We want to put a six-axis arc welding robot arm in our catalogue, complete with wire feeder and torch. The buyers are small fabrication shops and the cell builders who serve them. They weld frames and brackets in batches, and they keep telling us that the torch lead catches on clamps and that there's no room for the wrist inside a frame. So keep it under 170 mm wide at the wrist. Plan on 3,000 a year.

It has to reach 1,420 mm from the base's axis to the wrist centre and carry 10 kg at the tool face, with lasting moments of 21.6, 21.6 and 9.8 N m on the last three axes. Speeds from base to tool are 210, 190, 210, 400, 400 and 600 degrees a second. The base should swing at least 300 degrees in all, and the torch should turn at least 240 each way. The wire tip must come back to a taught point within 0.5 mm, whichever side it comes from. It welds with 1.2 mm wire at 350 A and 60 % duty. Every axis must hold if the power drops. There's dust and spatter about, so IP54. Keep it under 155 kg with feeder and torch, because people set it down with a small shop crane.

It bolts to a pedestal with four M16 on a 250 mm square. Torch mounts have a 62 mm recess, eight M4 screws on a 56 mm circle and a hole for a 4 mm pin. Our cabinet already has six 200 V servo amplifiers, a 24 V supply and the stop circuit. We're machine builders with our own machining and gear hobbing, but we can't grind tooth flanks, and we have no high-pressure die casting.

**Design reasoning**

**What the arm has to hold up**

The worst static case is the arm stretched out level. The tool face is then about 1.37 m from the shoulder, so 10 kg gives 98 N x 1.37 m = 134 N m at J2. The arm's own weight adds far more: I estimate 483 N m in all, to be confirmed by weighing. At the elbow the payload gives 98 N x 0.77 m = 75 N m, and an estimated 15 kg of forearm, wrist and torch at 0.45 m adds 66.

Reach comes from a shoulder 150 mm ahead of the base's axis, a 600 mm lower arm, a 200 mm rise at the elbow and 640 mm of forearm: 150 + 600 + √(200² + 640²) = 1,420 mm.

**Getting the torch lead out of the way**

A lead outside the arm would wrap round the wrist as the torch turns 240 degrees each way. I run it from a feeder on the elbow through the hollow J4 shaft, along the forearm and through a 50 mm bore in the wrist. From the middle of the forearm on, its cover is a soft 38 mm hose held in a swivel guide, and the copper ropes slide and twist inside it.

**A wrist held on one side**

The bore takes the place where wrist motors would sit. A small motor on the J5 axis would add 124 mm of width. A fork would mirror the gear side's 108 mm, making 216 mm. Both break the 170 mm limit. So one side beam carries the wrist, which measures 108 + 45.5 = 153.5 mm across. The J5 and J6 motors sit in the forearm and drive two long shafts, whose hypoid pinions turn ring gears on the J5 axis. J6 continues through a mitre pair and a spur pair.

**Three heavy axes**

J1 to J3 use bought cycloidal reducers, whose main bearings also carry the links. J1 and J2 each have a 2 kW motor, and J3 has one of 750 W. After gearing losses and the gearing's own limits, the lasting torques are 490, 510 and 230 N m. A balance spring would relieve J2. By this estimate the drive holds the arm without one, but only by 27 N m, so weighing must decide.

The lower arm stands about 140 mm to one side of the forearm, so it is twisted as well as bent. An open channel would make cabling easy, but a closed box with 10 mm walls is over 25 times stiffer in twist. So the outer wall stays closed between 185 and 478 mm above J2, except for one window, and the motors' cables run inside. The welding lead and the feeder's line are tied to the arm's cover.

**Turning the forearm round a hole**

J4 needs little torque but a large bore. A hollow reducer like J1's is 222 mm across and weighs 14.6 kg, too much at the elbow. Three spur stages in oil give 94/17 x (58/17)² = 64:1 from a 250 W motor, or 33 N m lasting. The last wheel sits on the forearm's hub, which runs in two 80 x 100 mm angular contact bearings.

**Backlash without ground teeth**

The spur gears are 16MnCr5, hobbed slightly thin, hardened and paired by size. The last J4 mesh then has 0.12 mm of play: 0.12 / 70.5 mm x 490 mm is 0.8 mm at the wire tip with the wrist bent. That alone fails the target.

The last wheel is therefore split into two halves. Six springs twist them apart with 6 x 73 N x 57.5 mm = 25 N m, above the rated 21.6. The faster meshes leave 0.32 mrad, or 0.16 mm at the tip. J6 has a split wheel too, with a C spring of 5 N m. The hypoid gears are bought as lapped pairs, the mitre gears hardened, and both are set with shims.

**Pieces at 3,000 a year**

The turret, arm, elbow, forearm and wrist castings are A356-T6, sand-cast and then milled on their seats. This suits cored shapes at this volume and asks for 1.3 degrees of draft and 2 mm of stock. The base is cast iron.

Each arm has six motors, so 18,000 flanges and as many shields a year, in three sizes, justify gravity dies. Motor cases are lengths of extrusion, bored to take the stator, and encoder caps are moulded. Cable covers and the feeder's case are laser-cut and bent sheet. Stators, rotors, brakes, bearings, the wire drive and the crash mount are bought.

**Current, signals and twist**

350 A at 60 % duty heats like 350 x √0.6 = 270 A without a break. Five 16 mm² ropes carry it to the feeder at 3.4 A/mm², and four of 35 mm² carry it to the torch.

The harness passes J1 in a lined pipe and twists 170 degrees over 418 mm, so its power wires are fine-stranded and loose. One plug on the base holds separate modules for power, brakes and encoders. Its power contacts bear 500 V against a 200 x 1.414 = 283 V bus. Four cells keep the encoders' turn counts.

**Stops that can be replaced**

A dog on the turret meets a 20 mm pin in the base at 171.7 degrees. J1's peak torque presses there with 1,225 N m / 0.125 m = 9.8 kN. The dog is tough steel, meant to bend in a full-speed crash and then be replaced. J2 and J3 end on screwed-in buffers.

**Order of assembly and service**

Motors are built on the bench, with their gears pressed on while the shaft's tail can still stand on the press. The base, J1 reducer and turret come first, then the lower arm with both its reducers. The elbow arrives with the forearm and wrist already shimmed. Feeder and torch follow. The harness goes in before the covers close.

Grease and oil plugs, sight glasses, cells and covers are reached from outside. Some journals and the J6 ring gear are bonded, because no press reaches them, so a wrist repair is bench work.

**Check against the brief**

- Reach: met, 1,420 mm.
- Wrist width: met, 153.5 mm.
- Payload: to be tested. J2 has only 510 N m against an estimated 483.
- Wrist moments: met on ratings at J4 and J6, with 33 and 13 N m against 21.6 and 9.8. Not shown at J5, which has 25 against 21.6 and the 9.8 x 18/84 = 2.1 that J6's drive adds: its assumed efficiency of 0.7 must be measured.
- Speeds: to be tested. They need 3,800 to 4,740 rpm, and J6 5,410 while J5 turns, but the large motor gives rated torque and power together at 2,980. The motors' torque curves on 200 V must be checked first.
- Base swing: met, 340 degrees.
- Torch turn: met, 270 degrees each way. Hose life is to be tested, since J5 bends it tightly near its limits. It is a wear part.
- Return within 0.5 mm: missed. J1's reducer is ordered to lose at most half an arc minute, which costs more, as the whole one that its kind may lose is 0.55 mm at the wire tip of the stretched arm. Half is 0.27 mm, and the spur pairs of J1 and J5 add 0.09 and 0.04. The torch's neck is bent, so its tip lies 77 mm off the axis of J4 and J6, and their fast meshes add 0.03. That leaves 0.07 mm, or less with the wrist bent, where J4's meshes count for more, but each 0.01 mm of play in J5's hypoid set, at 32 mm radius, is 0.15 mm at the tip, and shims in steps of 0.02 can't promise less than 0.005. How to take up that play is still to be worked out. Even then it is tight and to be tested, as J6's spring yields above 5 N m. The model below has no means for this, no seal, rim or latch for the feeder's lid, no guard over the hose and no earlier end to J5's upward travel, and can't be released without them.
- Holding without power: met on ratings. J2's brake holds 10 x 120 = 1,200 N m against 483, J3's 384 against 141, and those of J4 to J6 hold 39, 39 and 28 against the moments above. J1 lifts no weight.
- Welding current: to be tested for heat. The contact tip is made for 1.2 mm wire.
- IP54: missed at the feeder, whose lid has no seal round its edge. Its case is 188 mm high, so that the lid closes over the two pressure knobs; at 152 mm they would stand out through open holes. The pressure is set with the lid folded back. Still to be worked out are the seal, a rim for it along the floor and the hinges, and a latch to squeeze it, as the 20 N magnet is too weak for about a metre of seal. To be tested on the arm: J4 to J6 turn in lip seals, while J1 to J3 rely on the seals of the bought reducers.
- Mass: not shown. 140 kg is an estimate, too near 155 to do without weighing. The M10 eye bolt takes 230 kg straight up, but the pose in which the arm hangs level is to be worked out.
- Pedestal and torch face: met, with M16 holes on a 250 mm square, a 62 mm spigot, eight M4 on 56 mm and a 4 mm pin.
- 200 V supply: can the buyer's amplifiers give 9 A to J1 and J2, and 4.4 A to J3? The cabinet must also give 5 V to the encoders and 42 V to the feeder's motor.
- Snagging: missed, though better than with a lead outside the arm. The hose bows about 90 mm above the forearm's axis just behind the wrist, and the cable loops at the elbow stand out some 360 mm from the arm's middle plane. A smooth guard over the hose's bow must turn clamps aside; its shape has to be tried through J5's travel, which must end sooner upward, before the torch's mount hits the guard or the hose bows out below the forearm. Can the buyer keep fixtures clear of the elbow's loops?

design.py (build123d, millimetres) builds the pieces and their assembly, and ends with product, the parts list, where each made piece names the folder of its shop programs. Its other words: bodies: what moves as one, the first standing still; joins: how the copies of a body hold; joints: a tree, each at 0 in the pose drawn; stops: copies that meet at the end of a range; couples: gears, screws, belts and cables; order: each copy with the way it comes from, and how far; show: about six seconds of the product at work; stands: false if it is held, hung or bolted down; mounted: what a wall, door or bench holds; yearly: how many are made in a year; spec: the ratings, loads, sizes and flows of such a product; drives: what moves each axis; tools: tool points with their payload; harnesses: wires and cables with their ends, holds and runs, cut to length; tolerances: datums, sizes and fits that matter, by piece. Part 1 of 6:

FILE: design.py
"""Six-axis arc welding robot with a hollow wrist: 1,420 mm reach, 10 kg payload, with wire feeder and torch.

Links are drawn in their own frames: x forward, y to the robot's left, z up, origin on the link's first axis.
Turned pieces and motor parts are drawn along z.
"""

import math
from collections import namedtuple
from functools import cache, partial
from types import SimpleNamespace as Sizes

from build123d import *


# ---------------------------------------------------------------- axes
SHOULDER_HEIGHT, SHOULDER_AHEAD, ARM_LENGTH, ELBOW_RISE, FOREARM_LENGTH, FLANGE_AHEAD = 450, 150, 600, 200, 640, 100
POSE = {"J1": 93.5, "J2": 18, "J3": 6, "J4": -5, "J5": 56, "J6": 0}
LIMITS = {"J1": (-170, 170), "J2": (-90, 160), "J3": (-180, 75), "J4": (-190, 190), "J5": (-140, 140), "J6": (-270, 270)}

# ---------------------------------------------------------------- shop sizes
DRAFT, STOCK, LEAD_IN = 1.3, 2, 0.5  # flat sides of castings lean from a parting line by this draft
SLIP, WIDE_SLIP, PRESS, GRIP, BOND = 0.04, 0.14, 0.02, 0.008, 0.025  # off a pilot; off one of over 100 mm; the interference of a hub; that of a bearing's ring; off a bonded seat
# Bearing rings come up to 0.15 under their width. Each clamped stack is gauged, and gets that shim of its set with which the presser stands proud by NIP.
NIP, SHIM, WAVE = 0.03, 0.5, 1.5  # the nip; the middle shim of a set, for a bearing stack or a gear's mesh; a wave washer as fitted
PITCH = {2: 0.4, 2.5: 0.45, 3: 0.5, 4: 0.7, 5: 0.8, 6: 1, 8: 1.25, 10: 1.5, 12: 1.75, 16: 2}
CLEAR = {2: 2.4, 2.5: 2.9, 3: 3.4, 4: 4.5, 5: 5.5, 6: 6.6, 8: 9, 10: 11, 16: 18}
CAP_HEAD = {2: (3.8, 1.5), 2.5: (4.5, 2), 3: (5.5, 2.5), 4: (7, 3), 5: (8.5, 4), 6: (10, 5), 8: (13, 6), 10: (16, 8), 16: (24, 14)}  # ISO 4762: head, key
CAPTIVE_WASHERS = {6: (11, 1.6), 8: (15, 1.6)}  # ISO 7092, hardened: under the reducers' bolts that bear on aluminium
BALL_BEARINGS = {"688": (8, 16, 5), "698": (8, 19, 6), "6800": (10, 19, 5), "6900": (10, 22, 6), "6201": (12, 32, 10), "6203": (17, 40, 12), "6804": (20, 32, 7), "6205": (25, 52, 15)}
RING_BEARINGS = {"7200B": (10, 30, 9), "6814": (70, 90, 10), "71816": (80, 100, 10), "RA6008": (60, 76, 8)}
NEEDLE_CUP = (10, 14, 10)  # HK1010
BEARINGS = BALL_BEARINGS | RING_BEARINGS
O_DEPTH, O_WIDTH = 0.78, 1.35  # an O-ring's groove, in cords: squeezed 22 %, filled 75 %
WEAR_SLEEVE, WEAR_PRESS = 0.28, 0.09  # wall and interference of the steel sleeves on which seals run over aluminium
KEY_DEPTH = {2: (1.2, 1.0), 3: (1.8, 1.4), 5: (3, 2.3), 6: (3.5, 2.8)}  # DIN 6885: in the shaft, in the hub

# ---------------------------------------------------------------- servo motors
MOTORS = {
    "Large": Sizes(square=130, nip=13, flat=130, plate=16, pilot=110, lip=4, circle=145, bolt=8, bore=108, case=122, shield=14, tie=5, tie_radius=62, tie_length=140,
                   shaft=22, reach=45, key=(6, 25, 28), front="6205", rear="6203", seal=(25, 40, 7), rotor_seat=30, brake_seat=22, rotor=62, stator=(24, 72),
                   brake=(92, 26), brake_screw=(4, 36, 20), draw_bolt=(8, 35, 18), seams=(40, 100), cap_screw=4, cap_radius=62, hump=(78, 46), socket=16, cord=2, shrink=0.16, watts=2000, amps=9, torque=(6.4, 19, 10), grams=(3900, 1150, 1000)),
    "Medium": Sizes(square=90, nip=7, flat=86, plate=12, pilot=80, lip=3, circle=100, bolt=6, bore=70, case=102, shield=11, tie=4, tie_radius=40.5, tie_length=115,
                    shaft=14, reach=32, key=(5, 16, 21), front="6203", rear="6201", seal=(17, 30, 6), rotor_seat=22, brake_seat=16, rotor=40, stator=(20, 56),
                    brake=(62, 21), brake_screw=(3, 26, 16), draw_bolt=(5, 30, 10), seams=(), cap_screw=3, cap_radius=40.5, hump=(62, 40), socket=16, cord=1.5, shrink=0.1, watts=750, amps=4.4, torque=(2.4, 7.1, 3.2), grams=(1200, 350, 380)),
    "Small": Sizes(square=50, nip=2.5, flat=50, plate=10, pilot=30, lip=2.5, circle=58, bolt=4, bore=40, case=87, shield=9, tie=2.5, tie_radius=23.2, tie_length=100,
                   shaft=8, reach=25, key=(2, 8, 19), front="6900", rear="698", seal=(10, 18, 4), rotor_seat=13, brake_seat=10.5, rotor=22, stator=(14, 50),
                   brake=(37, 17), brake_screw=(2.5, 14.5, 14), draw_bolt=None, seams=(), cap_screw=2, cap_radius=22.4, hump=(32, 18), socket=8, cord=1, shrink=0.06, watts=250, amps=1.6, torque=(0.55, 1.7, 0.6), grams=(330, 90, 120)),
}  # key: width, length, middle; stator: start, length; brake: diameter, length; brake screw: thread, radius, length; hump: across, high;
# draw bolt of a reducer's input gear: thread, length, how far it goes into the shaft; seams: round the case, behind the mounting face;
# cord: of the O-ring on its pilot; shrink: the stator's interference in its case, which outlasts the hot case's growth; torque in N m: lasting, peak, the brake's; grams: stator, rotor, brake
SHIELD_SPIGOT, SOCKET_INSERT, CAP_BASE, CAP_WALL, CAP_BLEND, CAP_DRAFT, CAP_NOTCH = 3, 2, 13, 2.2, 1.2, 3, (13, 10.6)
BRAKE_RECESS = 1  # ahead of the floating bearing's outer ring, so that the wave washer can push it on
CASE_SEAM = (1, 0.5)
BOARD = Sizes(d=38, thick=1.6, rim=(37, 22, 5), screw=2.5, screw_radius=15, tongue=12.4)
MAGNET = (6, 3)
HOLDER = Sizes(d=8, length=6, shank=(4, 6), gap=3)  # brass, so that the steel shaft stays 3 behind the magnet; gap: from the magnet to the board

# ---------------------------------------------------------------- gears: module, teeth
# The last wheels of J4 and J6 are sprung scissor pairs, which have no backlash. The fast meshes ahead of them keep 0.04, which is 0.018 degrees at J4 and 0.006 at J6.
Gear = namedtuple("Gear", "module teeth thinned", defaults=(0.02,))
J1_PINION, J1_WHEEL = Gear(2, 24, 0.06), Gear(2, 82, 0.06)
MOTOR_PINION, J4_IDLER, J4_PINION, J4_WHEEL = Gear(1, 17), Gear(1, 58), Gear(1.5, 17, 0.04), Gear(1.5, 94, 0.08)
SHAFT_WHEEL, MITRE, J6_PINION, J6_WHEEL = Gear(1, 23), Gear(1.25, 20), Gear(0.8, 18, 0.04), Gear(0.8, 84, 0.05)
# J4's loose half turns on the wheel's hub, behind a retaining ring DIN 471. Six coil springs of 73 N lie half in each, and twist them apart with 25 N m, more than the wrist's rated moment.
J4_SCISSOR = Sizes(wide=6, hub=95, ring=(91.5, 3, 8.6), margin=7.5, radius=57.5, springs=6, wire=1.3, outer=8, coils=8, free=26, fitted=20, lift=0.15, cutter=4)
# J6's loose half turns on the tool flange. A C spring, spread by 22 degrees, bears on its dog and on a key in the flange with 5 N m.
J6_SCISSOR = Sizes(wide=3.8, land=56.8, collar=64, dog=(3.25, 19.5), key=3, strip=(3, 8), radius=31, spread=22, play=0.1)
# ring: its groove, thickness, greatest width; lift: how far the pinion holds the springs off their rest; dog: the angles of its flanks from the key; strip: deep, wide
RATIO = {"J1": 32, "J2": 120, "J3": 120, "J5": 48, "J6": 7.5}  # of the cycloidal reducers and the hypoid sets
# What each axis's gearing bears in N m, lasting and in speeding up; the amplifiers' current limits are set to it.
BEARS = {"J1": (490, 1225), "J2": (510, 1275), "J3": (245, 610), "J4": (33, 100), "J5": (25, 55), "J6": (13, 22)}

# ---------------------------------------------------------------- hard stops of the main axes: pins that a dog or lug meets just past the limits
BUFFER = Sizes(d=22, thread=16, stud=20, lengths={"Stop buffer": 22, "Long stop buffer": 34})
# J1's dog bears the drive's stall. In a crash at full speed and reach its tapered body bends by about 22 degrees, takes up the 390 J, and is replaced.
J1_STOP = Sizes(radius=125, pin=(20, 70, 22), prow=(19, 56), shank=(26, 48), root=20, nose=16, clear=4)
# pin: diameter, length, height over the deck; prow of the base: its radius round the pin, its half width at the tower; shank: diameter, length; clear: of the dog over the deck
J2_STOP = Sizes(radius=103, angles=(191.5, 222.5), overrun=3, boss=30, web=24, face=-60)  # web: joins the two bosses; angles here and below: from the upright, forward
J3_STOP = Sizes(radius=82, angle=45, overrun=3, lug=(70, 91), lug_y=(-104, -72))

# ---------------------------------------------------------------- base
BASE = Sizes(foot=283, pad=64, foot_height=20, anchors=250, height=220, deck=22, wall=8, panel_x=-126, window=(150, 34, 190),
             rows=[(10, 134, 84, 70), (222, 116, 92, 62)])  # rows: z, half width, front and rear corner radius
PANEL = Sizes(width=184, z=(24, 212), thick=4, screws=[(y, z) for y in (-84, 84) for z in (34, 118, 202)],
              socket=(-30, 146), battery=(-30, 60), box=(16, 76, 104, 196, 54), earth=(58, 46), gas=(30, 60))  # box: y0, y1, z0, z1, depth
# The base connector holds a Han-Modular 16 B frame: four places for modules, and an earth terminal at its top, which mates first
MODULE_FRAME = Sizes(wide=34, long=78, place=14.65, gap=0.5, back=12, earth=-34.5, terminal=8)  # back: of the modules, behind the panel's face; earth: below the frame's middle
MODULES = {"power": Sizes(kind="Han EEE", middle=-1, places=2, pins=20, volts=500, amps=16, mm2=4),
           "control": Sizes(kind="Han DDD", middle=0.5, places=1, pins=17, volts=160, amps=10, mm2=2.5),
           "encoder": Sizes(kind="Han Shielded", middle=1.5, places=1, pins=27, volts=32, amps=4, mm2=0.5)}  # middle: in places below the frame's; amps, mm2: of a crimp contact
J1_DRIVE = Sizes(case=222, top=272, spigot=190, case_circle=206, carrier=184, pilot=100, circle=150, pipe=(58, 50, 349), seal=(58, 72, 8), hub=110, hub_circle=96,
                 wheel_z=(280, 296), motor_z=350, motor_angle=98.5, case_bolts=(44.5, 53.5, *range(158, 312, 17)))

# ---------------------------------------------------------------- turret and the cycloidal reducers of J2 and J3, sizes along y
TURRET = Sizes(radius=120, floor=308, wall_y=(-34, 68), half=78, top=528, rim=9, eye=(172, -21), plug=(146, -21),
               cover=(-66, 33, -30, 38, 505))  # cover: x0, x1, y0, y1, top
J2_DRIVE = Sizes(motor=-11.5, heads=-26, carrier_face=-36, flange=(-60, -84), hole=50, carrier=122, body=141, case=172, pilot=135, inner_circle=92, outer_circle=156, bolt=8, count=(16, 12), sleeve=36, o_ring=106, cranks=64)
J3_DRIVE = Sizes(motor=-32, heads=-44, carrier_face=-54, flange=(-76, -95), hole=36, carrier=92, body=108, case=133, pilot=102, inner_circle=66, outer_circle=121, bolt=6, count=(16, 12), sleeve=25, o_ring=78, cranks=46)

# ---------------------------------------------------------------- lower arm: a cast box, closed against twisting; the cover only carries the cables
ARM = Sizes(hubs=(86.5, 70), back=-167, wall=10, holes=[(170, 44), (306, 38), (444, 38)], slot=27, closed=(185, 478), window=(335, 410), cover=(152, 500, 39), cover_screws=range(225, 466, 60),
            rows=[(0, 84, -128, -84, 6), (80, 74, -147, -85, 10), (140, 65, -158, -95, 14), (205, 56, -168, -112, 16), (330, 53, -168, -115, 16),
                  (470, 54, -168, -114, 16), (525, 62, -162, -97, 10), (600, 69, -146, -95, 5)])  # closed, window: of the outer wall; rows: z, half width, outer y, inner y, bevel

# ---------------------------------------------------------------- elbow and wire feeder
ELBOW = Sizes(plate=(62, 76), crown=131, nose=184, floor=126, chamber=150, foot=(62, 92, 180), hole_radius=58.5, bearings=(146, 160), seal=(85, 100, 9),
              hub=(138, 80, 54), hub_circle=70, pipe=(60, 54), pipe_nose=8, pipe_seal=(60, 72, 7), shaft_angles=(263, -14.5, -35), screw_radius=83,
              planes=(78, 91, 106), guard_y=88, motor_turn=-15, gusset=(-55, -36, -8, 258), corbel=(50, 18, 84), root=6)
# planes: where the three gear stages begin; motor turn: keeps the J4 motor's screws clear of the first shaft's bearing; gusset: its two y, its heel's x, its top; corbel: its back, its tip's y, its top; root: their radius on the plate
FEEDER = Sizes(x=(-300, -15), y=(-27, 131), z=(120, 308), seam=30, sheet=1.2, bracket=6, catch=(-255, -18), tab=(50, 18), corner=12, knobs=(-84, -228), hinges=(-45, -272), buttons=(252, 205), button_y=100)

# ---------------------------------------------------------------- forearm, side beam, wrist and torch
FOREARM = Sizes(mouth=398, joint=502, seam=(190, -44, 12), channel=-29, floor=-36, bay=51.5, bay_end=450, plate=(420, 432), motor=(-63, 25.5), shaft_z=17, cover_y=-113,
                cover_screws=(62, 120, 182, 240), screw_z=57, entry=(252, 36, 40), bearing=456,
                rows=[(186, -47, 47, 47, 26, 26), (204, -60, 47, 54, 10, 30), (244, -80, 45, 62, 4, 35), (428, -108, 42, 62, 4, 35), (502, -108, 40, 50, 6, 26), (507, -108, 40, 50, 6, 26)])
# seam: x, y, angle; entry of the cables into the motor bay: x, diameter, their slant; rows: x, gear side y, open side y, half height, bevel on the gear side, bevel on the open side
BEAM = Sizes(lug=15, half=50, inner=-57, outer=-101, back=-108, bevel=6, chamber=80, cord=1.5, screw_radius=46, ring_radius=43.5, bearings=565, ring=(98, 4, 2), seal=(64, 74, 4),
             lug_screws=[(y, z) for y in (-49, -37) for z in (41, -41)], bay_screws=[(-92, 36), (-92, -36)], dowels=[(-46, 20), (-46, -20)],
             scallop=[(22, -54, 527, 533, 566, 573), (26, -59, 523, 533, 568, 582), (37, -76, 517, 534, 572, 612), (51, -83, 515, 534, 576, 634)])
# ring: diameter, thickness, spigot; scallop: height, y of its floor, and the four x at which it begins, reaches the floor, leaves it and ends
WRIST = Sizes(ring=(32, 58), plate=(-52, -32), band=(-24.5, 17), mitre_room=(38, -26.5), mitre_hub=20, open_side=45.5, hub_circle=48, bore=50, gear=(44, 54), wheel_seat=56, bearing=72, shoulder=71,
              case=(85, 63, 88), case_flange=107, case_pilot=(80, 3), step=(41, 7), screw_radius=45.6, nut=(58, 1, 66, 9), top_seal=(55, 63, 5), seal=(64, 76, 5), flange=62, flange_circle=56)
TORCH = Sizes(adapter=(86, 96, 112), screw_radius=36, nut=(229, 259), socket=232, neck=(14, 2.5), jacket=(18, 1), straight=88, radius=80, angle=28, tail=44, stickout=15, liner=(3.2, 1.6), wire=1.2)
GAS_HOSE = 5  # polyurethane 5 x 3, from the base to the torch


# ================================================================ drawing aids
X, Y, Z = Vector(1, 0, 0), Vector(0, 1, 0), Vector(0, 0, 1)


def polar(radius, angle):
    return radius * math.cos(math.radians(angle)), radius * math.sin(math.radians(angle))


def evenly(count, first=0):
    return [first + 360 * k / count for k in range(count)]


def on(axis, level, points):
    """Points (u, v) on a plane across that axis: (y, z) for X, (x, z) for Y, (x, y) for Z."""
    u, v = (Y, Z) if axis.X else (X, Z) if axis.Y else (X, Y)
    return [axis * level + u * p[0] + v * p[1] for p in points]


def circle(radius, angles, centre=(0, 0)):
    return [(centre[0] + u, centre[1] + v) for u, v in (polar(radius, a) for a in angles)]


def rectangle(u0, u1, v0, v1, r=0):
    return [(u0, v0, r), (u1, v0, r), (u1, v1, r), (u0, v1, r)]


def octagon(flats, r=0, centre=(0, 0)):
    return [(*p, r) for p in circle(flats / 2 / math.cos(math.pi / 8), evenly(8, 22.5), centre)]


def mirrored(half):
    """A closed outline from its half at v >= 0."""
    return half + [(p[0], -p[1], *p[2:]) for p in reversed(half) if p[1]]


def radii(points):
    return [p[2] if len(p) > 2 else 0 for p in points]


def inset(points, by):
    """The outline moved inward; corner radii follow."""
    flat = [Vector(p[0], p[1]) for p in points]
    turn = math.copysign(1, sum(a.cross(b).Z for a, b in zip(flat, flat[1:] + flat[:1])))
    out = []
    for k, (p, r) in enumerate(zip(flat, radii(points))):
        a, b = (p - flat[k - 1]).normalized(), (flat[(k + 1) % len(flat)] - p).normalized()
        q = p + Z.cross(a + b) * (turn * by / (1 + a.dot(b)))
        out.append((q.X, q.Y, r and max(r - by * math.copysign(1, turn * a.cross(b).Z), 0.6)))
    return out


def rounded(corners, rs):
    """A closed wire through the corners, each rounded to its radius."""
    arcs = []
    for k, (p, r) in enumerate(zip(corners, rs)):
        a, b = (corners[k - 1] - p).normalized(), (corners[(k + 1) % len(corners)] - p).normalized()
        half = math.radians(a.get_angle(b)) / 2
        arcs.append((p + a * (r / math.tan(half)), p + (a + b).normalized() * (r / math.sin(half) - r), p + b * (r / math.tan(half))) if r else (p, None, p))
    edges = []
    for (start, mid, end), following in zip(arcs, arcs[1:] + arcs[:1]):
        edges += [Edge.make_three_point_arc(start, mid, end)] if mid else []
        edges += [Edge.make_line(end, following[0])] if (end - following[0]).length > 1e-6 else []
    return Wire(edges)


def outline(axis, level, points):
    return rounded(on(axis, level, points), radii(points))


def lofted(axis, sections):
    """A faceted body through sections (level, outline)."""
    return Solid.make_loft([outline(axis, level, points) for level, points in sections], ruled=True)


def prism(axis, points, start, end):
    return Solid.extrude(Face(outline(axis, start, points)), axis * (end - start))


def drafted(axis, points, start, end, parting, edges=(0, 0), draft=DRAFT):
    """An outline drawn both ways from the parting, with draft; edges: radii round its two ends."""
    slope = math.tan(math.radians(draft))
    levels = sorted({start, end, min(max(parting, start), end)})
    body = lofted(axis, [(level, inset(points, abs(level - parting) * slope)) for level in levels])
    for level, r in zip((start, end), edges):
        if r:
            body = body.fillet(r, [e for e in body.edges() if all(abs((e @ t).dot(axis) - level) < 1e-4 for t in (0, 0.5))])
    return body


def frame(origin, way, across=None):
    """A place whose z points along way."""
    return Plane(origin, across or (Y if abs(way.X) > 0.9 else X - way * way.X), way).location


def rod(origin, way, d, length, end_d=None):
    plane = Plane(frame(origin, way))
    return Solid.make_cone(d / 2, end_d / 2, length, plane) if end_d else Solid.make_cylinder(d / 2, length, plane)


def stepped(*steps):
    """(r, z) corners of steps given as z, d, z, d, ..., z."""
    return [(d / 2, z) for z0, d, z1 in zip(steps[::2], steps[1::2], steps[2::2]) for z in (z0, z1)]


def lathe_section(outer, inner=None, lead=LEAD_IN):
    """The half section of a turned piece, both sides with z rising; its outer corners get lead-in chamfers."""
    inner = inner or [(0, outer[0][1]), (0, outer[-1][1])]
    corners, out = [Vector(*p) for p in outer + inner[::-1]], []
    for k, p in enumerate(corners):
        a, b = corners[k - 1] - p, corners[(k + 1) % len(corners)] - p
        size = min(lead, a.length * 0.3, b.length * 0.3)
        square = p.X > 0 and size > 0.14 and b.normalized().cross(a.normalized()).Z > 0.99
        out += [p + a.normalized() * size, p + b.normalized() * size] if square else [p]
    return [(round(p.X, 4), round(p.Y, 4)) for p in out]


def half_section(points):
    return Face(outline(Y, 0, points))


def spun(points):
    return Solid.revolve(half_section(points), 360, Axis.Z)


def tooth_outline(gear):
    """Involute teeth of 20 degrees, the first on +x."""
    pitch = gear.module * gear.teeth / 2
    base, root, tip = pitch * math.cos(math.radians(20)), pitch - 1.25 * gear.module, pitch + 1.1 * gear.module
    involute = lambda r: math.tan(math.acos(base / r)) - math.acos(base / r)
    half = lambda r: math.degrees((math.pi / 2 - gear.thinned / gear.module) / gear.teeth + involute(pitch) - involute(max(r, base)))
    start, edges, step = max(base, root + 0.3 * gear.module), [], 360 / gear.teeth
    foot = half(start) + math.degrees(0.1 * gear.module / root)
    for a in evenly(gear.teeth):
        flank = lambda side: [polar(r, a + side * half(r)) for r in (start, (start + tip) / 2, tip)]
        up, down = flank(-1), flank(1)[::-1]
        edges += [Edge.make_line(polar(root, a - foot), up[0]), Edge.make_three_point_arc(*up), Edge.make_line(up[2], down[0]), Edge.make_three_point_arc(*down),
                  Edge.make_line(down[2], polar(root, a + foot)), Edge.make_three_point_arc(polar(root, a + foot), polar(root, a + step / 2), polar(root, a + step - foot))]
    return Wire(edges)


def tip_diameter(gear):
    return gear.module * (gear.teeth + 2)


def centres(a, b):
    return a.module * (a.teeth + b.teeth) / 2


def cut_teeth(gear, start, end):
    rim = Face(Wire.make_circle(tip_diameter(gear) / 2 + 2), [tooth_outline(gear)])
    extrude(Pos(0, 0, start - 0.2) * rim, end - start + 0.4, dir=Z, clean=False, mode=Mode.SUBTRACT)


def cut_keyseat(d, width, length, middle):
    with BuildSketch(Plane((d / 2 - KEY_DEPTH[width][0], 0, middle), Z, X)) as seat:
        SlotOverall(length, width)
    extrude(seat.sketch, width, mode=Mode.SUBTRACT)


def cut_keyway(d, width, start, end):
    add(prism(Z, rectangle(0, d / 2 + KEY_DEPTH[width][1], -width / 2, width / 2), start, end), mode=Mode.SUBTRACT)


# ---------------------------------------------------------------- machined features; way points out of the metal, spots lie on the finished face
Cut = namedtuple("Cut", "kind name way spots d depth above inner pitch", defaults=(0, 0, 0))
HOLES = ("drill", "tap", "ream")


def drilled(name, way, spots, d, depth, above=0):
    return Cut("drill", name, way, spots, d, depth, above)


def tapped(name, way, spots, thread, depth, above=0, pitch=None):
    return Cut("tap", name, way, spots, thread, depth, above, pitch=pitch or PITCH[thread])


def plug_hole(name, way, spots, thread, depth):
    """For a screw plug DIN 906."""
    return tapped(name, way, spots, thread, depth, pitch=1)


def zero_mark(way, spots):
    """Two of these stand side by side at an axis's zero. They give the motor's turn; its encoder gives the rest."""
    return drilled("zero mark", way, spots, 3, 0.5, 1.5)


def reamed(name, way, spots, d, depth):
    return Cut("ream", name, way, spots, d, depth)


def pocket(name, way, spots, d, depth, above=0, cored=0):
    return Cut("pocket", name, way, spots, d, depth, above, cored)


def seat(name, way, spots, d, depth, cored=0):
    """A finished bore with a lead-in."""
    return Cut("seat", name, way, spots, d, depth, 0, cored)


def spigot(name, way, spot, d, depth, outside, above=0):
    """A round boss with a lead-in: the metal round it goes, out to the diameter given."""
    return Cut("spigot", name, way, [spot], d, depth, above, outside)


def faced(name, way, corners, above=STOCK + 1, cutter=20):
    """A flat inside the corners, as a cutter of that size leaves it."""
    return Cut("face", name, way, corners, cutter, 0, above)


def slipped(d):
    """A pilot that goes into a bore of that size."""
    return d - (SLIP if d <= 100 else WIDE_SLIP)


def floating(bearing):
    """A bore in which that bearing's outer ring slides."""
    return BEARINGS[bearing][1] + 0.02


def relief(bearing):
    """A shoulder of this diameter touches the outer ring only."""
    bore, outside, _ = BEARINGS[bearing]
    return round(bore + 0.72 * (outside - bore))


def tap_drill_depth(cut):
    return cut.depth + 2.5 * cut.pitch


def cut_section(cut):
    r, top, point = cut.d / 2, cut.above + 0.01, math.tan(math.radians(20))
    if cut.kind == "tap":
        core, deep = round(cut.d - cut.pitch, 1) / 2, tap_drill_depth(cut)
        return [(0, top), (r, top), (r, -cut.depth), (core, -cut.depth), (core, -deep), (0, -deep - core * point)]
    if cut.kind == "drill":
        return [(0, top), (r, top), (r, -cut.depth), (0, -cut.depth - r * point)]
    if cut.kind == "ream":
        return [(0, top), (r, top), (r, -cut.depth), (r - 0.1, -cut.depth), (r - 0.1, -cut.depth - 1), (0, -cut.depth - 1 - r * point)]
    if cut.kind == "seat":
        return [(0, top), (r + LEAD_IN + top, top), (r, -LEAD_IN), (r, -cut.depth), (0, -cut.depth)]
    if cut.kind == "spigot":
        return [(r - LEAD_IN - 0.01, 0.01), *([(r - LEAD_IN - 0.01, top)] if cut.above else []), (cut.inner / 2, top), (cut.inner / 2, -cut.depth), (r, -cut.depth), (r, -LEAD_IN)]
    return [(0, top), (r, top), (r, -cut.depth), (0, -cut.depth)]


def machine(cuts):
    """Takes the features off the piece that is being built."""
    flats = [Solid.extrude(Face(rounded(cut.spots, [cut.d / 2] * len(cut.spots))), cut.way * cut.above) for cut in cuts if cut.kind == "face"]
    rounds = [(cut, spun(cut_section(cut))) for cut in cuts if cut.kind != "face"]
    for tools in (*flats, *([tool.moved(frame(spot, cut.way)) for cut, tool in rounds if (cut.kind in HOLES) == holes for spot in cut.spots] for holes in (False, True))):
        if tools:
            add(tools, mode=Mode.SUBTRACT)


# ---------------------------------------------------------------- sheet metal
Sheet = namedtuple("Sheet", "place thick radius panel")
Panel = namedtuple("Panel", "corners holes flanges", defaults=((), ()))  # corners run anticlockwise; holes: (u, v, d) or an outline
Flange = namedtuple("Flange", "edge angle panel")  # its panel's u runs back along that edge, v away from the bend


def edge_frame(panel, edge):
    a, b = (Vector(*panel.corners[k % len(panel.corners)][:2]) for k in (edge, edge + 1))
    return Plane(b, a - b, Z).location, (a - b).length


def fold(sheet, panel=None, place=None):
    """Adds a panel, its bends and its flanges to the piece that is being built."""
    panel, place = panel or sheet.panel, place or sheet.place
    holes = [outline(Z, 0, h) if isinstance(h, list) else Pos(*h[:2]) * Wire.make_circle(h[2] / 2) for h in panel.holes]
    extrude(place * Face(outline(Z, 0, panel.corners), holes), sheet.thick, dir=Plane(place).z_dir)
    for flange in panel.flanges:
        start, length = edge_frame(panel, flange.edge)
        height = sheet.thick + sheet.radius if flange.angle > 0 else -sheet.radius
        hinge = Axis((0, 0, height), X if flange.angle > 0 else -X)
        add(place * start * Solid.revolve(Face(outline(Y, 0, rectangle(0, length, 0, sheet.thick))), abs(flange.angle), hinge))
        fold(sheet, flange.panel, place * start * Pos(0, 0, height) * Rot(flange.angle, 0, 0) * Pos(0, 0, -height))


def lip(length, height, holes=(), flanges=(), r=3):
    """A plain flange, its free corners rounded."""
    r = 0 if flanges else r
    return Panel([(0, 0), (length, 0), (length, height, r), (0, height, r)], holes, flanges)


# ================================================================ places that several pieces share
LARGE, MEDIUM, SMALL = MOTORS.values()
J1_MOTOR = polar(centres(J1_PINION, J1_WHEEL), J1_DRIVE.motor_angle)
J2_AXIS, J4_AXIS, J5_AXIS = (SHOULDER_AHEAD, SHOULDER_HEIGHT), (0, ELBOW_RISE), (FOREARM_LENGTH, 0)
J4_LAST_SHAFT = circle(centres(J4_PINION, J4_WHEEL), ELBOW.shaft_angles[:1], J4_AXIS)[0]
J4_FIRST_SHAFT = circle(centres(MOTOR_PINION, J4_IDLER), ELBOW.shaft_angles[1:2], J4_LAST_SHAFT)[0]
J4_MOTOR = circle(centres(MOTOR_PINION, J4_IDLER), ELBOW.shaft_angles[2:], J4_FIRST_SHAFT)[0]
SHAFT_Y = FOREARM.motor[0] - math.sqrt(centres(MOTOR_PINION, SHAFT_WHEEL) ** 2 - (FOREARM.motor[1] - FOREARM.shaft_z) ** 2)
WRIST_MOTORS = [(FOREARM.motor[0], side * FOREARM.motor[1]) for side in (1, -1)]
DRIVE_SHAFTS = [(SHAFT_Y, side * FOREARM.shaft_z) for side in (1, -1)]
CROSS_SHAFT = (-centres(J6_PINION, J6_WHEEL), 0)
SLOPE = math.tan(math.radians(DRAFT))


def from_upright(radius, angles, centre=(0, 0)):
    return circle(radius, [90 - a for a in angles], centre)


def buffer_holes(way, spots, depth=BUFFER.stud + 3):
    return tapped("stop buffer", way, spots, BUFFER.thread, depth)


def grease_port(way, spot, depth):
    return [pocket("grease plug seat", way, [spot], 12, 0, 6), plug_hole("grease plug", way, [spot], 8, 10), drilled("grease way", way, [spot], 6, depth)]


def motor_bolts(motor, centre=(0, 0), turn=0):
    return circle(motor.circle / 2, evenly(4, 45 + turn), centre)


def inner_bolts(drive, centre=(0, 0)):
    return circle(drive.inner_circle / 2, evenly(drive.count[0], 180 / drive.count[0]), centre)


def outer_bolts(drive, centre=(0, 0)):
    return circle(drive.outer_circle / 2, evenly(drive.count[1], 180 / drive.count[1]), centre)


def square(half, centre=(0, 0), r=0):
    return rectangle(centre[0] - half, centre[0] + half, centre[1] - half, centre[1] + half, r)


def o_ring_recess(way, spots, pilot, cord):
    """At the mouth of a bore; the ring sits round the pilot that goes into it."""
    return pocket("O-ring recess", way, spots, round(pilot + 2 * O_WIDTH * cord, 1), round(O_DEPTH * cord, 2), cored=pilot - 2)


def motor_wall_cuts(drive, motor, centre, sunk, corners=None):
    """The motor's side of a wall that carries a reducer."""
    return [
        faced("motor seat", Y, on(Y, drive.motor, corners or square(motor.square / 2 + 2, centre)), sunk),
        seat("motor pilot", Y, on(Y, drive.motor, [centre]), motor.pilot, drive.motor - drive.heads),
        o_ring_recess(Y, on(Y, drive.motor, [centre]), motor.pilot, motor.cord),
    ]


# ================================================================ base
ANCHORS = [p[:2] for p in square(BASE.anchors / 2)]
CARRIER_BOLTS = circle(J1_DRIVE.circle / 2, evenly(10, 18))
FIXTURE_HOLES = circle(J1_DRIVE.circle / 2, (72, 252))  # for the screws that hold it on the mill
POST_SCREWS = [(-56, -8), (-56, 8)]  # of the cable posts below and above the J1 pipe
SOCKET_SCREWS = [(PANEL.socket[0] + y, PANEL.socket[1] + z) for y in (-16, 16) for z in (-51.5, 51.5)]  # Han 16 B bulkhead housing
BATTERY_SCREWS = [(PANEL.battery[0] + y, PANEL.battery[1] + z) for y in (-27, 27) for z in (-19, 19)]
LID_SCREWS = [(PANEL.battery[0] + y, PANEL.battery[1]) for y in (-26, 26)]
BOX_Y = (PANEL.box[0] + PANEL.box[1]) / 2
PANEL_BACK = BASE.panel_x - PANEL.thick
BOX_SCREWS = [(BOX_Y + y, z) for y in (-16, 16) for z in (PANEL.box[2] - 9, PANEL.box[3] + 9)]
J1_PIN, J1_MARK_ANGLE = Vector(J1_STOP.radius, 0, BASE.height), 45
J1_PIN_DEPTH = J1_STOP.pin[1] - J1_STOP.pin[2]


def base_section(row, less=0):
    _, half, front, rear = row
    return inset([(half, -half, front), (half, half, front), (-half, half, rear), (-half, -half, rear)], less)


def base_prow():
    """The tower's front runs out to a rounded point, which holds the J1 stop's pin; its outline at the foot."""
    (r, half), root = J1_STOP.prow, 98
    top = mirrored([(J1_STOP.radius + r * 1.33, 0, r), (root, half, 4)])
    return inset(top, -(BASE.height + 2 * STOCK) * SLOPE)


def base_body():
    half, notch = BASE.foot / 2, BASE.foot / 2 - BASE.pad
    corner = [(half - 6, notch - 12, 4), (half, notch, 4), (half, half, 12), (notch, half, 4), (notch - 12, half - 6, 4)]
    foot = [(u * c - v * s, u * s + v * c, r) for c, s in ((1, 0), (0, 1), (-1, 0), (0, -1)) for u, v, r in corner]
    with BuildPart() as base:
        add(drafted(Z, foot, -STOCK, BASE.foot_height, -STOCK, (0, 2.5)))
        tower = lofted(Z, [(row[0], base_section(row)) for row in BASE.rows])
        add(tower.fillet(7, tower.edges().group_by(Axis.Z)[-1]))
        add(drafted(Z, rectangle(BASE.panel_x - 7, -50, -102, 102, 12), 0, BASE.height - 2, 0, (0, 4)))
        add(drafted(Z, base_prow(), -STOCK, BASE.rows[-1][0], -STOCK, (0, 3)))
    return base.part


def base_rooms():
    low, high = BASE.rows
    room = lofted(Z, [(-STOCK - 1, base_section(low, BASE.wall + 4)), (BASE.height - BASE.deck - STOCK, base_section(high, BASE.wall - 1))])
    width, bottom, top = BASE.window
    ribs = [prism(Z, rectangle(BASE.panel_x - 20, BASE.panel_x + 20, y - 9, y + 9, 6), -10, BASE.height) for y in sorted({y for y, _ in PANEL.screws})]
    ribs.append(prism(Z, rectangle(J1_PIN.X - 22, J1_PIN.X + 5, -24, 24, 8), BASE.height - J1_PIN_DEPTH - 14, BASE.height))  # backs the stop's pin
    return [room.fillet(8, room.edges().group_by(Axis.Z)[-1]) - ribs, rod(Z * 150, Z, J1_DRIVE.pilot - 6, BASE.height - 140),
            prism(X, rectangle(-width / 2, width / 2, bottom, top, 12), BASE.panel_x - 12, -80)]


BASE_CUTS = [
    faced("foot", -Z, on(Z, 0, square(175)), cutter=50),
    pocket("bolt seats", -Z, on(Z, BASE.height - BASE.deck, CARRIER_BOLTS), 20, 0, STOCK + 4),
    faced("cable post pad", -Z, on(Z, BASE.height - BASE.deck, rectangle(-72, -30, -26, 26)), STOCK + 1),
    faced("deck", Z, on(Z, BASE.height, square(150)), cutter=50),
    seat("stop pin", Z, [J1_PIN], J1_STOP.pin[0] - PRESS, J1_PIN_DEPTH),
    zero_mark(Z, on(Z, BASE.height, circle(116, [J1_MARK_ANGLE]))),
    seat("reducer pilot", Z, [Z * BASE.height], J1_DRIVE.pilot, BASE.deck + STOCK + 1, J1_DRIVE.pilot - 6),
    drilled("reducer bolts", Z, on(Z, BASE.height, CARRIER_BOLTS), CLEAR[10], BASE.deck + 1),
    drilled("cable post screws, relief", Z, on(Z, BASE.height, POST_SCREWS), CLEAR[5], 9),
    tapped("cable post screws", Z, on(Z, BASE.height - 9, POST_SCREWS), 5, BASE.deck - 9 + STOCK + 2.5, 9),
    reamed("fixture holes", Z, on(Z, BASE.height, FIXTURE_HOLES), 8, BASE.deck + STOCK + 2),
    drilled("anchor bolts", -Z, on(Z, 0, ANCHORS), CLEAR[16], BASE.foot_height + 1),
    faced("panel face", -X, on(X, BASE.panel_x, rectangle(-115, 115, BASE.foot_height + 1, BASE.height + 12)), 10),
    tapped("panel screws", -X, on(X, BASE.panel_x, PANEL.screws), 6, 12),
    drilled("room for screw tips", -X, on(X, BASE.panel_x, [p for p in SOCKET_SCREWS + BOX_SCREWS if p[1] > BASE.window[2]]), CLEAR[6], 2.5),
]


def make_base():
    with BuildPart() as base:
        add(base_body())
        add(base_rooms(), mode=Mode.SUBTRACT)
        machine(BASE_CUTS)
    return base.part


# ================================================================ turret
CASE_BOLTS = circle(J1_DRIVE.case_circle / 2, J1_DRIVE.case_bolts)
CASE_BOLT_SEAT = TURRET.floor - 5
TURRET_COVER_SCREWS = [(x, y) for x in (TURRET.cover[0] - 10, TURRET.cover[1] + 10) for y in (-18, 20)]
TURRET_CLAMP_SCREWS = [(-52, -38), (-36, -38)]
TURRET_EARTH = Vector(28, -38, J1_DRIVE.motor_z)  # the earth screws of turret, arm and elbow sit on bare metal
# The way that each plug faces, its place, and the length of the way behind it.
TURRET_PLUGS = [(-Y, Vector(round((CASE_BOLTS[8][0] + CASE_BOLTS[9][0]) / 2), 2 - TURRET.radius, 290), 33),  # J1's inlet, midway between two of the reducer's bolts
                (Y, Vector(round(J1_MOTOR[0]), 157, 324), 25),  # J1's outlet, from the pinion's well
                (Z, Vector(*TURRET.plug, TURRET.top - 1), 23)]  # J2's outlet, from the room between reducer and motor
J1_DOG, DOG_LUG_TOP = Vector(-J1_STOP.radius, 0, J1_DRIVE.top), J1_DRIVE.top + J1_STOP.shank[1] + 2
J2_BUFFERS = from_upright(J2_STOP.radius, J2_STOP.angles, J2_AXIS)
J1_MARK = polar(TURRET.radius + 3, J1_MARK_ANGLE)
WHEEL_BEARING_BOSS = Sizes(radius=BEARINGS["6814"][1] / 2 + 5, half=22, top=TURRET.floor + 7)  # the cast wall round the centre wheel's bearing, and the pad that keeps it outside
TURRET_MARKS = [zero_mark(X, [Vector(J2_AXIS[0] + TURRET.half + 3.5, -24, J2_AXIS[1])])]


def buffer_web():
    """The lug drives each J2 buffer toward the other, so this web takes the blow along its length"""
    a, b = (Vector(*spot) for spot in J2_BUFFERS)
    aside = Z.cross(b - a).normalized() * (J2_STOP.web / 2)
    return drafted(Y, [(p.X, p.Y) for p in (a - aside, b - aside, b + aside, a + aside)], J2_STOP.face + 1, 0, 0, (3, 0))


def turret_body():
    low, (x, z), half = J1_DRIVE.top - STOCK, J2_AXIS, TURRET.half
    wall = [(30, low), (x - 22, low, 6), (x + half, z - 56, 10), (x + half, z + 52, 16), (x + 52, TURRET.top + 1, 16), (x - 52, TURRET.top + 1, 16), (x - half, z + 52, 16),
            (x - half, z - 80, 30), (30, TURRET.floor + 4)]
    skirt = [(-60, 250), (TURRET.wall_y[1] - 2, 250), (TURRET.wall_y[1] - 4, 330, 40), (55, 395, 60), (30, 447, 60), (18, TURRET.top + 8), (-60, TURRET.top + 8)]
    mx, my = J1_MOTOR
    top, side = J1_DRIVE.motor_z + STOCK + 4, LARGE.square / 2 + 4
    boss = [(mx - 46, low - 2, 8), (mx + 46, low - 2, 8), (mx + side, top - 24, 8), (mx + side, top, 4), (mx - side, top, 4), (mx - side, top - 24, 8)]
    chin = [(-60, 250), (122, 250), (150, 285, 20), (my + 58, 334), (my + 65, 338), (my + 65, 370), (-60, 370)]
    with BuildPart() as turret:
        add(spun([(0, low - 4), (TURRET.radius - 3, low - 4), (TURRET.radius, low + 12, 20), (TURRET.radius, TURRET.floor + 3, 10), (0, TURRET.floor + 3)]))
        add(drafted(Y, rectangle(-140, 140, low - 2.5, TURRET.floor), -130, 130, 0), mode=Mode.INTERSECT)
        add(drafted(Y, wall, *TURRET.wall_y, 0, (3, 0)) & prism(X, skirt, 0, 260))
        add(drafted(Y, boss, -46, my + 70, 0, (3, 0)) & prism(X, chin, -120, 120))
        add(drafted(Y, rectangle(-WHEEL_BEARING_BOSS.half, WHEEL_BEARING_BOSS.half, J1_DRIVE.wheel_z[1], WHEEL_BEARING_BOSS.top, 3), -WHEEL_BEARING_BOSS.radius, 0, 0, (1.5, 0)))
        add(rod(Vector(x, -20, z), -Y, J2_DRIVE.carrier + 14, -20 - J2_DRIVE.carrier_face + STOCK, J2_DRIVE.carrier + 10))
        add(drafted(Y, rectangle(x + half - 10, x + half + 4, z - 12, z + 12, 2), -33, 0, 0))  # the pads of the zero marks run to the parting
        add(drafted(Y, rectangle(60, J1_MARK[0] + 9, low - 2, 298, 3), 0, J1_MARK[1] + 7, 0, (0, 2)))
        add(drafted(Y, rectangle(J1_DOG.X - 27, -100, low - 2.5, DOG_LUG_TOP, 6), -36, 36, 0, (5, 5)))  # holds the J1 stop dog
        add([rod(Vector(u, 0, v), -Y, J2_STOP.boss + 3, STOCK - J2_STOP.face, J2_STOP.boss) for u, v in J2_BUFFERS])
        add(buffer_web())
    return turret.part


def motor_bay(bottom, less=0):
    half, cut = TURRET.half - TURRET.rim, LARGE.square - LARGE.nip + 3
    corners = [(-half, bottom), (cut + bottom, bottom), (half, half - cut), (half, cut - half), (cut - half, half), (half - cut, half), (-half, cut - half)]
    return inset([(J2_AXIS[0] + u, J2_AXIS[1] + v, 10) for u, v in corners], less)


def turret_rooms():  # the gear chamber and two lightening cores
    low, high = J1_DRIVE.wheel_z
    chamber = rod(Z * (J1_DRIVE.top - 12), Z, tip_diameter(J1_WHEEL) + 4, high + 14 - J1_DRIVE.top) + rod(Z * J1_DRIVE.top, Z, J1_DRIVE.pipe[0], 95)
    lightening = [prism(Z, corners, high, high + 32) for corners in (rectangle(-68, -WHEEL_BEARING_BOSS.radius, -34, 72, 8), rectangle(11, 35, 50, 78, 8))]
    return [prism(Y, motor_bay(-132), J2_DRIVE.motor + STOCK, 90), chamber + lightening + rod(Vector(*J1_MOTOR, low + 1), Z, tip_diameter(J1_PINION), 90)]

TURRET_CUTS = [
    faced("reducer face", -Z, on(Z, J1_DRIVE.top, rectangle(-185, 165, -150, 175)), 6, 50),
    seat("reducer pilot", -Z, [Z * J1_DRIVE.top], J1_DRIVE.spigot, 4.5, 168),
    pocket("gear chamber", -Z, [Z * J1_DRIVE.top], tip_diameter(J1_WHEEL) + 8, J1_DRIVE.wheel_z[1] + 4 - J1_DRIVE.top, cored=56),
    seat("wheel bearing", -Z, [Z * (J1_DRIVE.wheel_z[1] + 4)], BEARINGS["6814"][1] - GRIP, 8, 56),
    pocket("bearing relief", -Z, [Z * (J1_DRIVE.wheel_z[1] + 12)], 82, 3, cored=56),
    drilled("reducer bolts", -Z, on(Z, J1_DRIVE.top, CASE_BOLTS), CLEAR[8], TURRET.floor + 1 - J1_DRIVE.top),
    seat("stop dog", -Z, [J1_DOG], J1_STOP.shank[0], DOG_LUG_TOP + 1 - J1_DRIVE.top),
    faced("motor seat", Z, on(Z, J1_DRIVE.motor_z, rectangle(-105, 55, -65, 190)), 8),
    seat("motor pilot", Z, on(Z, J1_DRIVE.motor_z, [J1_MOTOR]), LARGE.pilot, 5),
    o_ring_recess(Z, on(Z, J1_DRIVE.motor_z, [J1_MOTOR]), LARGE.pilot, LARGE.cord),
    pocket("pinion well", Z, on(Z, J1_DRIVE.motor_z - 5, [J1_MOTOR]), tip_diameter(J1_PINION) + 6, J1_DRIVE.motor_z - J1_DRIVE.wheel_z[0] - 3.5),
    pocket("pipe way", Z, [Z * J1_DRIVE.motor_z], J1_DRIVE.pipe[0] + 6, 40, cored=56),
    seat("pipe seal", Z, [Z * J1_DRIVE.motor_z], J1_DRIVE.seal[1], 11, 62),
    tapped("motor screws", Z, on(Z, J1_DRIVE.motor_z, motor_bolts(LARGE, J1_MOTOR)), 8, 16),
    tapped("cover screws", Z, on(Z, J1_DRIVE.motor_z, TURRET_COVER_SCREWS + POST_SCREWS), 5, 10),
    tapped("cable clamp and earth screws", Z, [*on(Z, J1_DRIVE.motor_z, TURRET_CLAMP_SCREWS), TURRET_EARTH], 5, 10),
    pocket("bolt seats", Z, on(Z, CASE_BOLT_SEAT, CASE_BOLTS), 17, 0, 32),
    zero_mark(Z, on(Z, 296, [J1_MARK])),
    pocket("eye seat", Z, on(Z, TURRET.top - 1, [TURRET.eye]), 28, 0, 4),
    tapped("eye bolt", Z, on(Z, TURRET.top - 1, [TURRET.eye]), 10, 20),
    *motor_wall_cuts(J2_DRIVE, LARGE, J2_AXIS, 4, motor_bay(-72, 0.5)),
    tapped("motor screws", Y, on(Y, J2_DRIVE.motor, motor_bolts(LARGE, J2_AXIS)), 8, 16),
    pocket("carrier face", -Y, on(Y, J2_DRIVE.carrier_face, [J2_AXIS]), J2_DRIVE.carrier + 24, 0, STOCK + 1),
    pocket("buffer seats", -Y, on(Y, J2_STOP.face, J2_BUFFERS), J2_STOP.boss + 4, 0, STOCK + 1),
    buffer_holes(-Y, on(Y, J2_STOP.face, J2_BUFFERS)),
    seat("carrier pilot", -Y, on(Y, J2_DRIVE.carrier_face, [J2_AXIS]), J2_DRIVE.hole, 11),
    drilled("carrier bolts", Y, on(Y, J2_DRIVE.heads, inner_bolts(J2_DRIVE, J2_AXIS)), CLEAR[8], 11),
    *(cut for port in TURRET_PLUGS for cut in grease_port(*port)),
]


def make_turret():
    with BuildPart() as turret:
        add(turret_body())
        add(turret_rooms(), mode=Mode.SUBTRACT)
        machine(TURRET_CUTS + TURRET_MARKS)
    return turret.part


DOG_TIP = BASE.height + J1_STOP.clear - J1_DRIVE.top
DOG_SHANK = J1_STOP.shank[0] + 2 * PRESS
DOG_SECTION = lathe_section([*stepped(DOG_TIP, J1_STOP.nose, DOG_TIP + J1_STOP.pin[2] - 2), (J1_STOP.root / 2, -6), (J1_STOP.root / 2 + 0.8, -3), *stepped(0, DOG_SHANK, J1_STOP.shank[1])], lead=1)


# ================================================================ lower arm
ARM_COVER_SCREWS = [(side * (ARM.slot + 7), z) for z in ARM.cover_screws for side in (1, -1)]
ARM_ENDS = [(0, J2_DRIVE, ARM.hubs[0], -1), (ARM_LENGTH, J3_DRIVE, ARM.hubs[1], 1)]
ARM_FIXTURE_HOLES = [ARM_COVER_SCREWS[0], ARM_COVER_SCREWS[-1]]  # these two go right through, for the screws that hold it on the mill
ARM_PAD = Sizes(x=ARM.hubs[0] + 3, y=(-110, -92), z=14)
ARM_MARKS = [zero_mark(X, [Vector(ARM_PAD.x, sum(ARM_PAD.y) / 2, 0)]), zero_mark(-X, [Vector(-ARM.hubs[1], -103, ARM_LENGTH)])]


def j3_lug():
    """Its ends are radial; the elbow's buffer meets them."""
    aside = J3_STOP.overrun + math.degrees(math.asin(BUFFER.d / 2 / J3_STOP.radius))
    front, rear = J3_STOP.angle + LIMITS["J3"][1] + aside, J3_STOP.angle + LIMITS["J3"][0] - aside + 360
    (inner, outer), centre = J3_STOP.lug, (0, ARM_LENGTH)
    rim = [(*p, 30) for p in from_upright(outer + 2, (155, 180, 200), centre)]
    ends = from_upright(outer, [front], centre) + rim + from_upright(outer, [rear], centre) + from_upright(inner - 4, [rear], centre) + [(0, ARM_LENGTH - 40)] + from_upright(inner - 4, [front], centre)
    return prism(Y, ends, -120, -60) & drafted(X, rectangle(*J3_STOP.lug_y, ARM_LENGTH - 110, ARM_LENGTH), -90, 90, 0)


def arm_section(row, less=0):
    _, half, outer, inner, bevel = row
    lean = half * SLOPE
    side = [(0, inner), (half - 1.3 * bevel, inner - lean, 8), (half, inner - lean - bevel, 6), (half, outer + lean + 6, 6), (half - 9, outer + lean, 6), (0, outer - 1)]
    return inset(side + [(-u, *rest) for u, *rest in side[-2:0:-1]], less)


def arm_body():
    with BuildPart() as arm:
        add(lofted(Z, [(row[0], arm_section(row)) for row in ARM.rows]))
        for z, drive, radius, way in ARM_ENDS:
            face, outer = drive.flange[1] + STOCK + 1.5, ARM.rows[-(way > 0)][2] - 1.5
            hub = spun([(0, -1), (radius, -1), (radius, face - outer - 12, 10), (radius - 9, face - outer), (0, face - outer + 2)]).moved(frame(Vector(0, face, z), -Y))
            hub &= drafted(X, rectangle(-200, face, z - 110, z + 110), -100, 100, 0)
            wedge = [(outer - 3, z - way * 8), (outer + 18, z + way * (radius + 2)), (outer - 40, z + way * (radius + 2)), (outer - 40, z - way * 8)]
            add(hub - lofted(X, [(-100, [(u + 3, v) for u, v in wedge]), (0, wedge), (100, [(u + 3, v) for u, v in wedge])]))
        lug = [(-58, 74), (0, 71), (34, 74), (39, 99, 3), (0, 108), (-30, 103, 70), (-67, 85, 3)]
        add(lofted(Y, [(-104, inset(lug, -1)), (-59, lug)]) & lofted(X, [(u, rectangle(-120, -60 - abs(u) * SLOPE, 60, 130)) for u in (-90, 0, 90)]))  # the J2 stop's lug
        add([j3_lug(), drafted(X, rectangle(*ARM_PAD.y, -ARM_PAD.z, ARM_PAD.z, 3), 70, ARM_PAD.x, 70, (0, 1.5), 5)])
    return arm.part


def arm_rooms():  # the hollow and the cable's ways into it
    rows = [(100, 71, -151, -89, 11), *ARM.rows[2:-2], (515, 60, -163, -101, 11)]
    hollow = lofted(Z, [(row[0], arm_section(row, ARM.wall)) for row in rows])
    slot = prism(X, [(-190, 30), (-110, 30), (-112, 85), (-140, 150), (-140, 480), (-120, 530), (-120, 575), (-190, 575)], -ARM.slot - 1, ARM.slot + 1)
    openings = [slot & prism(Y, rectangle(-ARM.slot, ARM.slot, *span, 20), -200, -100) for span in ((0, ARM.closed[0]), ARM.window, (ARM.closed[1], ARM_LENGTH))]
    dishes = [rod(Vector(0, drive.flange[1] - 20, z), -Y, 2 * radius - 52, 80, 2 * radius - 34) for z, drive, radius, _ in ARM_ENDS]
    return [hollow, *openings, *dishes, *(rod(Vector(0, -85, z), -Y, d, 55) for z, d in ARM.holes)]


# Each reducer's grease goes in at the middle of its hub, through the reducer, and out at a plug on the motor's side.
ARM_CUTS = [
    *(cut for z, drive, radius, _ in ARM_ENDS for cut in (
        pocket("reducer face", Y, on(Y, drive.flange[1], [(0, z)]), 2 * radius + 1, 0, 26),
        seat("reducer pilot", Y, on(Y, drive.flange[1], [(0, z)]), drive.pilot, 8),
        tapped("reducer bolts", Y, on(Y, drive.flange[1], outer_bolts(drive, (0, z))), drive.bolt, 2 * drive.bolt + 2.5),
        plug_hole("grease plug", Y, on(Y, drive.flange[1] - 8, [(0, z)]), 8, 15.5))),
    faced("cover face", -Y, on(Y, ARM.back, rectangle(-62, 62, 150, 520)), 4),
    tapped("cover screws", -Y, on(Y, ARM.back, ARM_COVER_SCREWS), 6, 15),
    drilled("fixture holes", -Y, on(Y, ARM.back, ARM_FIXTURE_HOLES), 5, 58),
]


def make_lower_arm():
    with BuildPart() as arm:
        add(arm_body())
        add(arm_rooms(), mode=Mode.SUBTRACT)
        machine(ARM_CUTS + ARM_MARKS)
    return arm.part


# ================================================================ elbow
def crown(top, side, flat, shoulder, r):
    """The eight-sided gear case, seen along J4."""
    half = [(side, shoulder), (flat, top), (-flat, top), (-side, shoulder)]
    return [(u, ELBOW_RISE + v, r) for u, v in half + [(u, -v) for u, v in half[::-1]]]


ELBOW_CROWN, ELBOW_NOSE = crown(88, 87, 37, 33, 7), crown(65, 64, 30, 26, 7)
ELBOW_NECK = [(-56, 170, 3), (-56, ELBOW.foot[0] + 2, 8), (ELBOW.guard_y - 4, ELBOW.foot[0] + 2, 8), (ELBOW.guard_y - 4, 112, 8), (68, 136, 14), (68, 170, 3)]
J4_MOTOR_PAD = [(*p, 6) for p in circle(SMALL.circle / 2 + 10, evenly(4, 45 + ELBOW.motor_turn), J4_MOTOR)]
GEAR_CASE_SCREWS = [*circle(ELBOW.screw_radius, (21, 67, 113, 159, 201, 339), J4_AXIS), (72, 119), (-20, 73), (5, 73)]
WALL_SCREW = Vector(126, -44, 76)  # from the gear case's foot straight into the J3 wall
GEAR_CASE_DOWELS, DIAMOND_PIN = [(-48, 98), (48, 66)], (5, 16, 8.5, 1.2)  # a round dowel and a diamond pin (diameter, length, shank, land)
GEAR_CASE_FIXTURE_HOLES = [(WALL_SCREW.Y, WALL_SCREW.Z), (78, 70)]  # for the screws that hold it on the mill
BRACKET_SCREWS = [(-28, 86), (7, 73), (44, 88)]  # the first lies under the shelf, and takes its load straight into the wall
GUARD_SCREWS = [(90, 78), (116, 78)]
ELBOW_CLAMP_SCREWS, ELBOW_EARTH = [(132, -20), (148, -20)], Vector(152, 20, ELBOW.foot[0] + 3)
TIE_MOUNT, J3_PLUG = Vector(20, J3_DRIVE.motor, 68), Vector(-62, -40, 14)
J4_SHAFTS = [J4_FIRST_SHAFT, J4_LAST_SHAFT]
J3_BUFFER = from_upright(J3_STOP.radius, [J3_STOP.angle])


def elbow_body():
    """The J3 wall carries the gear case's plate along its whole height, by a gusset above and a corbel below."""
    back, front = ELBOW.plate[0] - STOCK, ELBOW.plate[1] + STOCK
    (outer, inner, heel, top), (corbel_back, tip, corbel_top) = ELBOW.gusset, ELBOW.corbel
    wall = [(front - 4, -67), (front - 4, 114), (-34, 106, 20), (-63, 30, 60), (-63, -62, 58)]
    gusset = [(front - 4, 100), (front - 4, top), (back - 4, top - 1, 8), (heel, 122, 20), (heel - 2, 100)]
    corbel = [(-40, -62), (-24, -62, 4), (tip, ELBOW.foot[0], 10), (tip, corbel_top, 6), (-40, corbel_top)]
    with BuildPart() as elbow:
        add(drafted(X, inset(ELBOW_CROWN, 0.5), back, front, front - 4, (2, 0)))
        add(drafted(X, inset(ELBOW_NECK, -0.5), back, front, front - 4))
        add(drafted(X, J4_MOTOR_PAD, back, front, front - 4))
        add(prism(Y, gusset, -70, -20) & drafted(X, rectangle(outer, inner, 90, top + 20), -30, front - 4, front - 4))
        add(drafted(X, corbel, corbel_back, front - 4, front - 4, (3, 0)))
        add(prism(Y, wall, -70, -20) & drafted(X, rectangle(J3_DRIVE.carrier_face - 5, J3_DRIVE.motor + 5, -90, 130), -80, front - 4, front - 4))
        on_back = [edge for edge in elbow.edges().filter_by_position(Axis.X, back - 0.01, back + 0.01) if edge.bounding_box().size.X < 0.02]
        fillet([edge for edge in on_back if inner - 1 < (edge @ 0.5).Y < tip + 1 and ELBOW.foot[0] + 1 < (edge @ 0.5).Z < top - 2], ELBOW.root)
    return elbow.part
